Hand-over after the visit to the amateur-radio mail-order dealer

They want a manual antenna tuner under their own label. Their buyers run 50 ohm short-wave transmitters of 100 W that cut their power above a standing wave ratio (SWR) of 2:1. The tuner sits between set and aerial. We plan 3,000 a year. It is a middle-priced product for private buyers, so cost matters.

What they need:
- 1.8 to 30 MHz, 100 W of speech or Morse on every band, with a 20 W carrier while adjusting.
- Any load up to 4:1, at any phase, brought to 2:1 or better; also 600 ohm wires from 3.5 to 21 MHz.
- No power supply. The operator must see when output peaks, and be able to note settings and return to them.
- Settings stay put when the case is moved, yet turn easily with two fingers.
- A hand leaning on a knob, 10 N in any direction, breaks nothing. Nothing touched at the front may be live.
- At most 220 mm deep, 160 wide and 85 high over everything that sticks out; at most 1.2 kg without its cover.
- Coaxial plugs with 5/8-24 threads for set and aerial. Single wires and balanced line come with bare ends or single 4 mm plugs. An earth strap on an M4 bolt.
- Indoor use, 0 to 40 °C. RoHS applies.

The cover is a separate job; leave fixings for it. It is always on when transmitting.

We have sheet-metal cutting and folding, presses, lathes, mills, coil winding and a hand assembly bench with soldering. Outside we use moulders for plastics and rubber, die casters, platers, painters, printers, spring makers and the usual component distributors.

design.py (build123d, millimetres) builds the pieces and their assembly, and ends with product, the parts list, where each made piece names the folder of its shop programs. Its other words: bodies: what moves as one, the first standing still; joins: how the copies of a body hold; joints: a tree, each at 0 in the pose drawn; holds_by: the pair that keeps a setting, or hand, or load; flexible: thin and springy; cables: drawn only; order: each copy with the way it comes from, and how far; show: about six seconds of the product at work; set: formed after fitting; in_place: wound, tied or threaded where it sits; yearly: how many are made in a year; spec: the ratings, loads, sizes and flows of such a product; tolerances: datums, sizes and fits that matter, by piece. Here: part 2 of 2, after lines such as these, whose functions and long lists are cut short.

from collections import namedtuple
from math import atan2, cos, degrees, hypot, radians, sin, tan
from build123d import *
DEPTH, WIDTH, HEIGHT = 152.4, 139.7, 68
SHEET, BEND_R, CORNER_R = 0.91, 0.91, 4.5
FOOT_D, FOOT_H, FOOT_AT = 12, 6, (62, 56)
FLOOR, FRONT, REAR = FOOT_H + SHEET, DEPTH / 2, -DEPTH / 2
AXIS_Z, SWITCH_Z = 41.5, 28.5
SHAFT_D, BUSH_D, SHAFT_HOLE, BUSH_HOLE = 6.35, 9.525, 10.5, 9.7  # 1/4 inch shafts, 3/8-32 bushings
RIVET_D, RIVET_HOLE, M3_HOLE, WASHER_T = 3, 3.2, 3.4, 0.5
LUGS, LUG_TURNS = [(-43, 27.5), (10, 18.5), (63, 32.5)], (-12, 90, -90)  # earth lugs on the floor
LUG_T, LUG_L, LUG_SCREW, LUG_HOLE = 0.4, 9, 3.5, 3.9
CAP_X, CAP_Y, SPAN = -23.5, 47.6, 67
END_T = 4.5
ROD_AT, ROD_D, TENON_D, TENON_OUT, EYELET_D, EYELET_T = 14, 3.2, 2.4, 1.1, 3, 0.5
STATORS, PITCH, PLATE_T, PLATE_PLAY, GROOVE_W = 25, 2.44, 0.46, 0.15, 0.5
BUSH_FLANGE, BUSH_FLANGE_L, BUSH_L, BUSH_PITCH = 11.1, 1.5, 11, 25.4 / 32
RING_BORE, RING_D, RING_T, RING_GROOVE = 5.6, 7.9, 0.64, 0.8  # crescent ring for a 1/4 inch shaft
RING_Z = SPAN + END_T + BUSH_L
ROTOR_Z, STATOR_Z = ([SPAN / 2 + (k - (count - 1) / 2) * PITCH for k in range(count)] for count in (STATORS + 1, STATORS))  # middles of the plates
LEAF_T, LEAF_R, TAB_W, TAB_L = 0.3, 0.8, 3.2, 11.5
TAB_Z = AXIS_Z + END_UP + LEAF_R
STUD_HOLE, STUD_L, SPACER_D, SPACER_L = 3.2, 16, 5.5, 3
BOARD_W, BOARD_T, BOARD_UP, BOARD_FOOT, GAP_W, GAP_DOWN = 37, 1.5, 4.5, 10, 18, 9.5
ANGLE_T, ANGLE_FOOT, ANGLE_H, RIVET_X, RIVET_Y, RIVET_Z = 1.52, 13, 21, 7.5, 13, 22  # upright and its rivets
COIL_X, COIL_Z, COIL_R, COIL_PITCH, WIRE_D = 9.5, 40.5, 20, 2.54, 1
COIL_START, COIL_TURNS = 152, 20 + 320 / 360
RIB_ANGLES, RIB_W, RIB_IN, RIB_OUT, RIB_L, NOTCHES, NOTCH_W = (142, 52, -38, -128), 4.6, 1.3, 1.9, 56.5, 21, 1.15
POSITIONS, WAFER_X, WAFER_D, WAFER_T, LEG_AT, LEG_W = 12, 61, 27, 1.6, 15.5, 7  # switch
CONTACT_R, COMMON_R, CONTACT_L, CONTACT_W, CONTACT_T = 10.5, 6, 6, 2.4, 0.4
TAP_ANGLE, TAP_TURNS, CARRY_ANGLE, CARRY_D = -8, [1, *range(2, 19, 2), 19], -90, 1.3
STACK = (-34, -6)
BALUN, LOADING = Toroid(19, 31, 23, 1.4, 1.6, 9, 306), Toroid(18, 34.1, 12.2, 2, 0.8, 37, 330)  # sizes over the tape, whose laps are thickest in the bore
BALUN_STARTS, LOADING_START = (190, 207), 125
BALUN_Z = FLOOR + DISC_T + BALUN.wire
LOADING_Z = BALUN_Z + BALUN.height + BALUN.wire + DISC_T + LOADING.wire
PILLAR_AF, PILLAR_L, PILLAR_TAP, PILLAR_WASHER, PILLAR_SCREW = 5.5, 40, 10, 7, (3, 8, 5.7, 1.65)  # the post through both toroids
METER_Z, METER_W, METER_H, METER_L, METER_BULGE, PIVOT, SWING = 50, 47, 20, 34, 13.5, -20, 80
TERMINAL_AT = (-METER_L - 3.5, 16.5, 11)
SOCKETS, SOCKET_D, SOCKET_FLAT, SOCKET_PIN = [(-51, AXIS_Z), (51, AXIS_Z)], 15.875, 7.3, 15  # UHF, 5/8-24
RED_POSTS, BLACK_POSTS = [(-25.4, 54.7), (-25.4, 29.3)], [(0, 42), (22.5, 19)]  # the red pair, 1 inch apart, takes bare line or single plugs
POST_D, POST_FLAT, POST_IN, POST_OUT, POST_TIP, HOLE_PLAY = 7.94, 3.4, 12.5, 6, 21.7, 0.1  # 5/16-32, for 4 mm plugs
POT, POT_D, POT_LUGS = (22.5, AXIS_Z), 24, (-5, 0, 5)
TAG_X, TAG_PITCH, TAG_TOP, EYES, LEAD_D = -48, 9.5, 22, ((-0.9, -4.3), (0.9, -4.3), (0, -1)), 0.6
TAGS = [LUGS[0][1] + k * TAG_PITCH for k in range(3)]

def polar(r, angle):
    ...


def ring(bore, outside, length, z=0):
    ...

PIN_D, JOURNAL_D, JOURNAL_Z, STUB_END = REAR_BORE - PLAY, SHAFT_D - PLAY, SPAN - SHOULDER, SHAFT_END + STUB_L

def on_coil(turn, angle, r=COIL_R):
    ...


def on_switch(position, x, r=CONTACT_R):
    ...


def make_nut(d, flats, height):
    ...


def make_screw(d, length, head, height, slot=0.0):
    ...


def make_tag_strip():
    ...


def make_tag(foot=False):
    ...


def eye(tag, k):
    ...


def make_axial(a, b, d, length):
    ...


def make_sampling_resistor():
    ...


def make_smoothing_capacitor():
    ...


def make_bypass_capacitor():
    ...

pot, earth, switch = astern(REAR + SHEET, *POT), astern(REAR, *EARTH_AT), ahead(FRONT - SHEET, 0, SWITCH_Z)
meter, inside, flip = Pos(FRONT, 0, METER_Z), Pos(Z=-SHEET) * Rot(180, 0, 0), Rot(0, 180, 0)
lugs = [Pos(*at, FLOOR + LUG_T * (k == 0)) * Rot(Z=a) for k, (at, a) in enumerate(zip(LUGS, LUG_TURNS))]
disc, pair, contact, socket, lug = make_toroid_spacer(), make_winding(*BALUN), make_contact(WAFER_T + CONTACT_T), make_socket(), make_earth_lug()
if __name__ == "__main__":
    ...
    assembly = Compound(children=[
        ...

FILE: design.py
        earth * Pos(Z=WASHER_T + 3.2) * ring(4.3, 9, 0.8),  # Earth washer-1
        *[at * lug for at in lugs],  # Earth lug
        *[at * Pos(Z=LUG_T) * make_screw(LUG_SCREW, 5, 6.6, 2.1, 1) for at in lugs],  # Lug screw
        *[Pos(*at, FOOT_H) * flip * make_nut(LUG_SCREW, 6, 2.8) for at in LUGS],  # Lug nut

        Pos(TAG_X, TAGS[1], TAG_TOP - 9) * make_tag_strip(),  # Tag strip-1
        Pos(TAG_X, TAGS[0], TAG_TOP) * make_tag(foot=True),  # Earth tag-1
        *[Pos(TAG_X, y, TAG_TOP) * make_tag() for y in TAGS[1:]],  # Tag
        Location() * make_sampling_resistor(),  # Sampling resistor-1
        Location() * make_axial(eye(0, 2), eye(2, 2), 3.2, 7),  # Load resistor-1
        Location() * make_axial(eye(1, 1), eye(2, 0), 2.2, 4.5),  # Diode-1
        Location() * make_smoothing_capacitor(),  # Smoothing capacitor-1
        meter * make_bypass_capacitor(),  # Bypass capacitor-1
    ])


def made(name, material, finish, **more):
    return {name: {"folder": name.lower().replace(" ", "_"), "material": material, "finish": finish, **more}}


def bought(what, *parts):
    """One standard part, or the parts of one unit: (name, material, finish, threads...)."""
    return {name: {"bought": what, "material": material, "finish": finish, **({"threads": threads} if threads else {})} for name, material, finish, *threads in parts}


def thread(male, d, pitch, z0, z1):
    return {"male": male, "d": d, "pitch": pitch, "from": [0, 0, z0], "to": [0, 0, z1]}


def copies(name, last, first=1):
    return [f"{name}-{k}" for k in range(first, last + 1)]


def each(k, *names):
    return [f"{name}-{k}" for name in names]


def put(names, way, travel=20, **more):
    return {"put": names, "from": way, "travel": travel, **more}


def places(datum, band, *faces):
    """Flat faces, each as (x, z), that keep their distance from the datum face."""
    return {"datums": [[datum[0], 0, datum[1]]], "features": [{"at": [x, 0, z], "place": band} for x, z in faces]}


def lead(*points, d=WIRE_D, finish="tin"):
    return {"d": d, "finish": finish, "through": [["frame", list(p)] for p in points]}


def post_tip(at):
    return REAR + POST_TIP - 1, *at


def lug_tip(k):
    x, y = polar(LUG_L, LUG_TURNS[k])
    return LUGS[k][0] + x, LUGS[k][1] + y, FLOOR + LUG_T * (1 + (k == 0))


def wire_end(core, z, start, end):
    """Where a winding begins (end 0) or ends (end 1) on top of its core, and a point just outside it."""
    bore, outside, height, _, d, _, arc = core
    return [Vector(STACK) + (*polar(r, start + end * arc), z + height + up) for r, up in (((bore + outside) / 4, d / 2), (outside / 2 + d, 1.4 * d))]


def rotor_plates(k):
    return copies("Rotor plate", k * (STATORS + 1), (k - 1) * (STATORS + 1) + 1)


def stator_plates(k):
    return copies("Stator plate", k * STATORS, (k - 1) * STATORS + 1)


def pair_of(name, k):
    return copies(name, 2 * k, 2 * k - 1)


def capacitor_joins(k):
    shaft, (rear, front), rods = f"Rotor shaft-{k}", pair_of("End plate", k), pair_of("Stator rod", k)
    eyelets = copies("Rod eyelet", 4 * k, 4 * k - 3)
    return [*[[p, shaft, "solder"] for p in rotor_plates(k)],
            *[[p, rod, "solder"] for p in stator_plates(k) for rod in rods],
            *[[eyelet, p, "stake"] for eyelet, p in zip(eyelets, (rear, rear, front, front))],
            *[[rod, eyelet, "solder"] for eyelet, rod in zip(eyelets, rods[::-1] + rods)],
            *[[name, front, "press"] for name in (f"Bushing-{k}", *pair_of("Stud screw", k))],
            [f"Rear bearing-{k}", rear, "press"], [f"Shaft extension-{k}", shaft, "press"], [f"Thrust ring-{k}", shaft, "snap"]]


def mount_steps(k):
    """Board and angle are riveted together flat on the bench, the rivets' tails on the steel."""
    return [{"group": f"mount {k}", "steps": [{"put": each(k, "Angle")}, put(each(k, "Board"), FORE), put(pair_of("Board rivet", k), FORE)]},
            put([f"@mount {k}"], ABOVE, 70)]


def capacitor_steps(k):
    (rear, front), (left, right) = pair_of("End plate", k), pair_of("Stator rod", k)
    return [{"group": f"stator {k}", "steps": [{"put": [left]}, put(stator_plates(k), [0, 1, -1]), put([right], [0, 1, 1])]},
            {"group": f"front {k}", "steps": [{"put": [front]}, put(pair_of("Rod eyelet", 2 * k), AFT), put(each(k, "Bushing"), FORE), put(pair_of("Stud screw", k), AFT)]},
            {"group": f"rear {k}", "steps": [{"put": [rear]}, put(pair_of("Rod eyelet", 2 * k - 1), FORE), put(each(k, "Rear bearing"), FORE)]},
            {"group": f"capacitor {k}", "steps": [
                {"put": each(k, "Rotor shaft")}, put(rotor_plates(k), ABOVE), put([f"@stator {k}"], ABOVE, 25),
                put(each(k, "Friction spring"), FORE, 40), put([f"@front {k}"], FORE, 40), put(each(k, "Thrust ring"), BELOW, 10),
                put(each(k, "Contact spring"), AFT), put([f"@rear {k}"], AFT), put(each(k, "Shaft extension"), FORE), put(pair_of("Stud spacer", k), FORE)]},
            {"put": [f"@capacitor {k}"], "path": [[-16, 0, 0], [0, 0, 50]]}]


FORE, AFT, ABOVE, BELOW = [1, 0, 0], [-1, 0, 0], [0, 0, 1], [0, 0, -1]
BRASS, STEEL, ZINC, BLACK, RED, ENAMEL = "brass C260", "mild steel S235", "zinc steel", "black plastic", "#a81420 plastic", "#8c1a24 paint"
IVORY, BROWN, ORANGE = "#d8d4bc plastic", "#6a4020 plastic", "#c06a28 paint"
POSTS = [(colour, k, at) for colour, places in (("Red", RED_POSTS), ("Black", BLACK_POSTS)) for k, at in enumerate(places, 1)]
SWITCH = [*each(1, "Switch frame", "Switch wafer", "Switch shaft", "Switch long clip"), *copies("Switch contact", POSITIONS + 1)]
METER = [*each(1, "Meter case", "Meter frame", "Meter magnet", "Meter coil", "Meter scale", "Meter pointer"), *copies("Meter terminal", 2)]
TERMINALS = [(FRONT + TERMINAL_AT[0] - 2, s * TERMINAL_AT[1], METER_Z + TERMINAL_AT[2]) for s in (-1, 1)]
TABS = [(CAP_X - TAB_L + 1, y, TAB_Z + LEAF_T) for y in (-CAP_Y, CAP_Y)]
POT_PINS = [(REAR + SHEET + 2 + CONTACT_L, POT[0] + 14, POT[1] + z) for z in POT_LUGS]
ROD_Y, ROD_Z, ROD_REAR, ROD_FRONT = CAP_Y - ROD_AT, AXIS_Z + ROD_AT, CAP_X - END_T - TENON_OUT, CAP_X + SPAN + END_T + TENON_OUT
JUNCTION, CENTRE_TAP = (-24, 16, 30), (-51, 12, 31)

product = {
    "name": "HF antenna tuner",
    "yearly": 3000,
    "pieces": {
        **made("Chassis", "steel DC01", "brass"),  # zinc with a yellow-dyed trivalent passivation (ASTM B633 SC2 type VI)
        **made("Angle", "steel DC01", ZINC),
        **made("Board", "phenolic laminate", "#c8c890 plastic"),
        **made("End plate", "PPS-GF40", "#b8b8a8 plastic"),
        **made("Stator rod", "brass C360", "tin"),
        **made("Stator plate", BRASS, "tin"),
        **made("Rotor plate", BRASS, "tin"),
        **made("Rotor shaft", "brass C360", "nickel"),
        **made("Bushing", "brass C360", "nickel"),
        **made("Rear bearing", "brass C360", "nickel"),
        **made("Contact spring", "phosphor bronze", "silver", flexible=True),
        **made("Friction spring", "stainless spring steel 301", "stainless steel", flexible=True),
        **made("Shaft extension", "acetal (POM)", "#c4c8ac plastic"),
        **made("Knob", "bakelite", BLACK),
        **made("Knob bush", "brass C360", "brass"),
        **made("Knob inlay", "aluminium 5052-H32", "aluminium"),
        **made("Air coil", "copper", "tin"),
        **made("Coil rib", "PC", "#858250 plastic"),
        **made("Tap wire", "copper", "tin"),
        **made("Toroid spacer", "silicone", IVORY),
        **made("Meter clip", "phosphor bronze", "bronze", flexible=True),
        **{name: {"bought": what, "finish": "black rubber" if name == "Foot" else ZINC} for name, what in {
            "Foot": f"FOOT {FOOT_D}x{FOOT_H}", "Floor rivet": f"RIVET 3x{SHEET + ANGLE_T:g}", "Board rivet": f"RIVET 3x{ANGLE_T + BOARD_T:g}",
            "Stud nut": "ISO4032 M3", "Set screw": "ISO4026 M3x6", "Toroid screw": "ISO7380 M3x8", "Toroid washer": "ISO7089 M3",
            "Earth bolt": "ISO7045 M4x16", "Earth washer": "ISO7089 M4", "Earth nut": "ISO4032 M4"}.items()},
        "Cover insert": {"bought": "knurled rivet bush M2.5", "material": STEEL, "finish": ZINC, "set": True, "threads": [thread(False, 2.5, 0.45, -SHEET - 0.6, 1)]},
        "Rod eyelet": {"bought": "tinned eyelet 3 x 0.25 x 6.5", "material": BRASS, "finish": "tin", "set": True},
        "Thrust ring": {"bought": "crescent retaining ring for a 1/4 inch shaft", "material": "spring steel", "finish": ZINC, "flexible": True},
        **bought("knurled press-in stud M3x16 for plastics", ("Stud screw", STEEL, ZINC, thread(True, 3, 0.5, 3, STUD_L))),
        **bought("round spacer 3.2 x 5.5 x 3", ("Stud spacer", "brass C360", "nickel")),
        **bought("hexagon pillar M3 x 40", ("Toroid post", "brass C360", "nickel", thread(False, 3, 0.5, 0, PILLAR_TAP), thread(False, 3, 0.5, PILLAR_L, PILLAR_L - PILLAR_TAP))),
        **bought("neutral-cure silicone potting resin, 200 C, 2.5 g", ("Toroid potting", "silicone", "#b4a8bc plastic")),

        **{f"{name} washer": {"bought": f"toothed lock washer {size}", "material": "spring steel", "finish": ZINC} for name, size in (("Stud", "M3"), ("Earth lock", "M4"), ("Panel", "3/8"))},
        **bought("slotted pan head screw M3.5x5", ("Lug screw", STEEL, ZINC, thread(True, LUG_SCREW, 0.6, 0, -5))),
        **bought("hexagon nut M3.5", ("Lug nut", STEEL, ZINC, thread(False, LUG_SCREW, 0.6, 0, 2.8))),
        **bought("toothed solder lug M3.5", ("Earth lug", BRASS, "tin")),
        **bought("panel nut 3/8-32", ("Panel nut", BRASS, "nickel", thread(False, BUSH_D, BUSH_PITCH, 0, 2.4))),

        **bought("panel nut 5/8-24", ("Socket nut", BRASS, "nickel", thread(False, SOCKET_D, 25.4 / 24, 0, 2.4))),
        **bought("panel nut 5/16-32", ("Post nut", BRASS, "nickel", thread(False, POST_D, BUSH_PITCH, 0, 3.2))),
        **bought("UHF coaxial socket SO-239, single hole, 500 V",
                 ("Socket", BRASS, "nickel", thread(True, SOCKET_D, 25.4 / 24, 0, -7)),
                 ("Socket insulator", "bakelite", "#a07828 plastic"), ("Socket pin", BRASS, "silver")),
        **{name: part for colour, finish in (("Red", RED), ("Black", BLACK)) for name, part in bought(
            f"binding post 4 mm, 15 A 1 kV, {colour.lower()}", (f"{colour} post", "PC", finish, thread(True, POST_D, BUSH_PITCH, 0, -POST_IN)),
            (f"{colour} post stud", BRASS, "nickel", thread(True, 6, 0.75, POST_OUT, 21)), (f"{colour} post head", "PC", finish, thread(False, 6, 0.75, 0, 19))).items()},
        # The switch's frame and the potentiometer's can are ordered in zinc on steel with a yellow trivalent passivation
        **bought("rotary RF switch, 1 pole 12 positions with shorting sector, detent and locating lug, 8 A, 2 kV peak to the frame",
                 ("Switch frame", STEEL, "brass", thread(True, BUSH_D, BUSH_PITCH, 0, 4.8)),
                 ("Switch wafer", "bakelite", BROWN), ("Switch contact", BRASS, "silver"), ("Switch long clip", BRASS, "silver"), ("Switch shaft", STEEL, ZINC)),
        **bought("potentiometer 24 mm with locating lug, 25k linear 0.5 W", ("Pot body", STEEL, "#8c8058 paint", thread(True, BUSH_D, BUSH_PITCH, 0, 6.5)),
                 ("Pot wafer", "bakelite", BROWN), ("Pot lug", BRASS, "tin"), ("Pot shaft", "aluminium 6061-T6", "aluminium")),
        **bought("edgewise panel meter 50 uA", ("Meter case", "PS", "clear"), ("Meter frame", "PS", "#a8acac plastic"), ("Meter magnet", STEEL, "blackened steel"),
                 ("Meter coil", "copper", "copper"), ("Meter scale", "PS", "white plastic"), ("Meter pointer", "aluminium 5052-H32", "black paint"), ("Meter terminal", BRASS, "tin")),
        **bought("tag strip, 3 ways", ("Tag strip", "phenolic laminate", BROWN), ("Earth tag", BRASS, "tin"), ("Tag", BRASS, "tin")),
        **bought("ferrite toroid 31 x 19 x 23, taped", ("Balun core", "sintered steel", IVORY)),
        **bought("iron powder toroid T130-2, glass-taped", ("Loading core", "sintered steel", IVORY)),
        **bought("insulated copper wire 1.6 mm, 9 turns", ("Balun winding", "copper", "#1c242c plastic")),
        **bought("enamelled copper wire 0.8 mm, class 200, 37 turns", ("Loading winding", "copper", ENAMEL)),
        **bought("glass cloth tape 19 mm", ("Balun tape", "fabric", IVORY)),
        **bought("metal film resistor 270k 2 W 500 V", ("Sampling resistor", "bakelite", "#3a2820 paint")),
        **bought("resistor 4k7 0.5 W", ("Load resistor", "bakelite", "#7a4030 paint")),
        **bought("germanium diode 1N270, 100 V", ("Diode", "glass", "#3c6838 paint")),
        **bought("ceramic disc capacitor 1 nF 500 V", ("Smoothing capacitor", "ceramic", ORANGE)),
        **bought("ceramic disc capacitor 10 nF 500 V", ("Bypass capacitor", "ceramic", ORANGE)),
    },
    "bodies": {
        "frame": ["Chassis-1"],
        **{f"rotor {k}": [*each(k, "Rotor shaft", "Thrust ring", "Shaft extension", "Knob", "Knob bush", "Knob inlay", "Set screw"), *rotor_plates(k)] for k in (1, 2)},
        "selector": ["Switch shaft-1", *each(3, "Knob", "Knob bush", "Knob inlay", "Set screw")],
        "wiper": ["Pot shaft-1"],
        "pointer": ["Meter pointer-1"],
        **{f"{colour} head {k}": [f"{colour} post head-{k}"] for colour, k, _ in POSTS},
    },
    "joins": [
        *capacitor_joins(1), *capacitor_joins(2),
        *[[name, "Chassis-1", "glue"] for name in copies("Foot", 4)],
        *[[name, "Chassis-1", "stake"] for name in copies("Cover insert", 4)],
        *[[*each(k, *pair), how] for k in (1, 2, 3) for pair, how in ((("Knob", "Knob bush"), "overmould"), (("Knob inlay", "Knob"), "glue"))],
        *[[name, "Air coil-1", "glue"] for name in copies("Coil rib", 4)],
        *[[f"Tap wire-{k}", name, "solder"] for k, way in ((1, 9), (2, 11)) for name in ("Air coil-1", f"Switch contact-{way}")],
        *[[name, "Balun core-1", "tie"] for name in copies("Balun winding", 2)],
        *[[name, "Toroid post-1", "press"] for name in copies("Toroid spacer", 2)],
        *[["Toroid potting-1", name, "glue"] for name in ("Toroid post-1", "Loading winding-1")],
        ["Balun tape-1", "Balun winding-1", "tie"], ["Loading winding-1", "Loading core-1", "tie"], ["Meter clip-1", "Meter case-1", "clamp"],
        ["Meter scale-1", "Meter case-1", "glue"], ["Meter coil-1", "Meter frame-1", "glue"], ["Meter magnet-1", "Meter frame-1", "glue"],
        *[[f"{part}-1", end, "solder"] for part, ends in {
            "Sampling resistor": ("Contact spring-2", "Tag-2"), "Load resistor": ("Earth tag-1", "Tag-2"), "Diode": ("Tag-1", "Tag-2"),
            "Smoothing capacitor": ("Earth tag-1", "Tag-1"), "Bypass capacitor": copies("Meter terminal", 2)}.items() for end in ends],
    ],
    "joints": [
        *[{"name": name, "type": "hinge", "on": "frame", "moves": f"rotor {k}", "at": [CAP_X + SPAN, y, AXIS_Z], "axis": AFT, "holds_by": each(k, "Friction spring", "Rotor shaft")}
          for k, name, y in ((1, "transmitter", -CAP_Y), (2, "antenna", CAP_Y))],
        {"name": "inductance", "type": "hinge", "on": "frame", "moves": "selector", "at": [FRONT, 0, SWITCH_Z], "axis": AFT, "holds_by": each(1, "Switch shaft", "Switch frame")},
        {"name": "sensitivity", "type": "hinge", "on": "frame", "moves": "wiper", "at": [REAR, *POT], "axis": FORE, "range": [-150, 150], "holds_by": each(1, "Pot shaft", "Pot body")},
        {"name": "reading", "type": "hinge", "on": "frame", "moves": "pointer", "at": [FRONT + PIVOT, 0, METER_Z + 10], "axis": ABOVE, "range": [0, SWING], "holds_by": "load"},
        *[{"name": f"{colour.lower()} post {k}", "type": "screw", "on": "frame", "moves": f"{colour} head {k}", "at": [REAR, *at], "axis": AFT, "pitch": 0.75, "range": [0, 1440]} for colour, k, at in POSTS],
    ],
    "cables": [
        # Sockets to rotors, output to the single-wire post, stator to stator, stators to coil
        *[lead((REAR + SOCKET_PIN - 1, y, z), (-54, y, z + 3), (-41, tab[1], z + 15), tab) for (y, z), tab in zip(SOCKETS, TABS)],
        lead(TABS[1], (-37, 44, 57), (-42, 30, 51), (-49, 16, 46), post_tip(BLACK_POSTS[0])),
        lead((ROD_REAR, -ROD_Y, ROD_Z), (-29, -ROD_Y, 59.5), (-23, -ROD_Y, 61), (-19.5, -19, 62), (-19.5, 19, 62), (-23, ROD_Y, 61), (-29, ROD_Y, 59.5), (ROD_REAR, ROD_Y, ROD_Z)),
        lead((ROD_FRONT, -ROD_Y, ROD_Z), (50.5, -32, 59), (46, -27, 61), (34, -25, 63), (23, -26, 63), (17, -28, 62), on_coil(0, 72)),
        # Taps to the switch, whose wiper is earthed; the last position is free
        *[lead(on_coil(turn, TAP_ANGLE), on_coil(turn, TAP_ANGLE) + (4, 0, 0), on_switch(k, WAFER_X - 9), on_switch(k, WAFER_X - CONTACT_L + 1)) for k, turn in list(enumerate(TAP_TURNS))[1:-1]],
        lead((WAFER_X - CONTACT_L + 1, COMMON_R, SWITCH_Z), (50, 3, 26), (44, 0, 17), (34, 12, 11), (22, 25, 10), lug_tip(1)),
        # Coil through the loading toroid to earth
        lead(on_coil(0, COIL_START - 360 * COIL_TURNS), (-13, 24, 33), JUNCTION),
        lead(*wire_end(LOADING, LOADING_Z, LOADING_START, 1), (-28, 16, 44), JUNCTION, d=LOADING.wire, finish=ENAMEL),
        lead(*wire_end(LOADING, LOADING_Z, LOADING_START, 0), (-48, 11, 42), (-46, 15, 30), (-40, 19, 17), lug_tip(0), d=LOADING.wire, finish=ENAMEL),
        # Balun: outer ends to the red posts, junction and lower black post to earth. For a balanced line the user links
        # the single-wire post to a red post outside
        lead(*wire_end(BALUN, BALUN_Z, BALUN_STARTS[1], 1), (-54, 1, 37.5), (-58, -7, 42), (-60, -18, 51), post_tip(RED_POSTS[0]), d=BALUN.wire, finish=BLACK),
        lead(*wire_end(BALUN, BALUN_Z, BALUN_STARTS[0], 0), (-57, -12, 35), (-60, -19, 31), post_tip(RED_POSTS[1]), d=BALUN.wire, finish=BLACK),
        lead(*wire_end(BALUN, BALUN_Z, BALUN_STARTS[1], 0), (-52, -11, 33), (-52.5, -4, 30), (-51, 5, 32), CENTRE_TAP, d=BALUN.wire, finish=BLACK),
        lead(*wire_end(BALUN, BALUN_Z, BALUN_STARTS[0], 1), CENTRE_TAP, d=BALUN.wire, finish=BLACK),
        lead(CENTRE_TAP, (-51, 15, 24), (-47, 18.5, 16), d=2.8, finish=IVORY),
        lead((-47, 18.5, 16), (-41, 21.5, 12), lug_tip(0), d=BALUN.wire, finish=BLACK),
        lead(post_tip(BLACK_POSTS[1]), (-52, 19, 13), (-42, 19, 9), lug_tip(0), d=0.8),
        # Detector to potentiometer, screened lead to the meter, meter to earth
        lead((TAG_X, TAGS[1], TAG_TOP), (-52, 36, 27), (-59, 33, 30), (-63, 36, 34), POT_PINS[0], d=0.8),
        lead(POT_PINS[2], (-64, 36, 46), (-63.3, 31, 45), d=0.8),
        lead(POT_PINS[1], (-64, 44, 33), (-58, 57, 23), (-49, 64, 16), (-36, 66.5, 11), *[(x, 67.5, 10.5) for x in (-15, 10, 35, 47, 52)], (56.5, 65, 11), (59.5, 57, 11), (58.5, 45, 12), (55, 31, 16),
             (46, 24, 40), (35, 18, 54), (35.5, 0, 60), TERMINALS[0], d=2.2, finish="#8c7c64 plastic"),
        lead((35, 18, 54), TERMINALS[1], d=0.8),  # the screen's tail
        lead(TERMINALS[1], (40, 22, 60), (50, 26, 52), (60, 24, 37), (63, 22, 15), lug_tip(2), d=0.8),
    ],
    "order": [
        {"put": ["Chassis-1"]},
        *[put([f"Cover insert-{k}", f"Cover insert-{k + 2}"], [0, way, 0]) for k, way in ((1, -1), (2, 1))],
        *mount_steps(1), *mount_steps(2), put(copies("Floor rivet", 4), BELOW), put(copies("Foot", 4), BELOW),
        *[put(each(k, "Socket", "Socket insulator", "Socket pin"), AFT) for k in (1, 2)], put(copies("Socket nut", 2), FORE),
        *[put(each(k, f"{colour} post", f"{colour} post stud", f"{colour} post head"), AFT, 25) for colour, k, _ in POSTS], put(copies("Post nut", 4), FORE, 25),
        put(["Earth bolt-1"], FORE), *[put([name], AFT) for name in ("Earth lock washer-1", "Earth nut-1", "Earth washer-1", "Earth nut-2")],
        {"group": "detector", "steps": [{"put": ["Tag strip-1", "Earth tag-1", *copies("Tag", 2)]}, *[put([name], AFT) for name in each(1, "Smoothing capacitor", "Diode", "Load resistor")]]},
        put(["@detector"], ABOVE, 70),
        put([*each(1, "Pot body", "Pot wafer", "Pot shaft"), *copies("Pot lug", 3)], FORE, 25), put(["Panel washer-2"], AFT, 25), put(["Panel nut-2"], AFT, 25),
        {"put": copies("Earth lug", 3), "path": [[0, 0, 3], [2, 0, 0], [0, 0, 70]]}, put(copies("Lug screw", 3), ABOVE, 70), put(copies("Lug nut", 3), BELOW),
        {"group": "coil", "steps": [{"put": ["Air coil-1"]}, *[put([f"Coil rib-{k}"], [cos(radians(a)), 0, sin(radians(a))], 10) for k, a in enumerate(RIB_ANGLES, 1)]]},
        {"group": "inductor", "steps": [{"put": SWITCH}, put(copies("Tap wire", 2), AFT), put(["@coil"], ABOVE)]},
        {"put": ["@inductor"], "path": [[-16, 0, 0], [0, 0, 70]]}, put(["Panel washer-1"], FORE), put(["Panel nut-1"], FORE),
        {"group": "balun", "steps": [{"put": ["Balun core-1"]}, *[{"put": [name], "in_place": "wound"} for name in [*copies("Balun winding", 2), "Balun tape-1"]]]},
        {"group": "loading toroid", "steps": [{"put": ["Loading core-1"]}, {"put": ["Loading winding-1"], "in_place": "wound"}]},
        put(["Toroid post-1"], ABOVE, 70), put(["Toroid screw-1"], BELOW),
        *[put([name], ABOVE, 70) for name in ("Toroid spacer-1", "@balun", "Toroid spacer-2", "Toroid washer-1", "Toroid screw-2", "@loading toroid")],
        {"put": ["Toroid potting-1"], "in_place": "poured"},
        put(METER, FORE, 45), {"put": ["Meter clip-1"], "path": [[-41, 0, 0], [0, 0, 30]]}, {"put": ["Bypass capacitor-1"], "path": [[-5, 0, 0], [0, 0, 25]]},
        *capacitor_steps(1), *capacitor_steps(2),
        put(copies("Stud washer", 4), FORE, 10), put(copies("Stud nut", 4), FORE, 10),
        {"put": ["Sampling resistor-1"], "path": [[0, 5, 0], [0, 0, 60]]},
        *[{"group": f"knob {k}", "steps": [{"put": each(k, "Knob bush")}, put(each(k, "Knob"), FORE)]} for k in (1, 2, 3)],  # moulded round its bush
        *[put([f"@knob {k}"], FORE) for k in (1, 2, 3)], put(copies("Set screw", 3), [0, 1, 0], 10), put(copies("Knob inlay", 3), FORE),
    ],
    "show": [
        {"move": {"inductance": 60}, "seconds": 0.8},
        {"move": {"reading": 30}, "seconds": 0.4},
        {"move": {"transmitter": 180, "reading": 5}, "seconds": 1.5},
        {"move": {"transmitter": 95, "reading": 55}, "seconds": 1.2},
        {"move": {"antenna": 95, "reading": 75}, "seconds": 1.4},
        {"move": {"sensitivity": -40, "reading": 60}, "seconds": 0.7},
    ],
    # The sizes that centre the rotor in the stator: together within 0.1, which leaves gaps of 0.66 or more
    "tolerances": {
        "Rotor shaft": places((3, RING_Z + RING_T), 0.03, *[(3.5, z) for z in (ROTOR_Z[0] - GROOVE_W / 2, ROTOR_Z[-1] - GROOVE_W / 2, JOURNAL_Z)]),
        "Stator rod": places((1.4, SPAN - EYELET_T), 0.03, *[(1.4, z - GROOVE_W / 2) for z in (STATOR_Z[0], STATOR_Z[-1])]),
        "Bushing": places((5, 0), 0.03, (3.7, BUSH_L)),
        "End plate": places((6, 0), 0.07, (6, END_T)),
    },
    # Radio-frequency drive at the 50 ohm input. In the last switch position (1.8 MHz) the loading toroid takes a tenth of the power:
    # there 100 W is Morse or the peak of speech, and a steady carrier is kept to 40 W, for a rise of about 50 K
    "spec": {"size": [195, WIDTH + 2, FOOT_H + HEIGHT], "grams": 1030, "volts": 71, "watts": 100, "use": "indoor", "mates": [[name, "5/8-24"] for name in copies("Socket", 2)]},
}
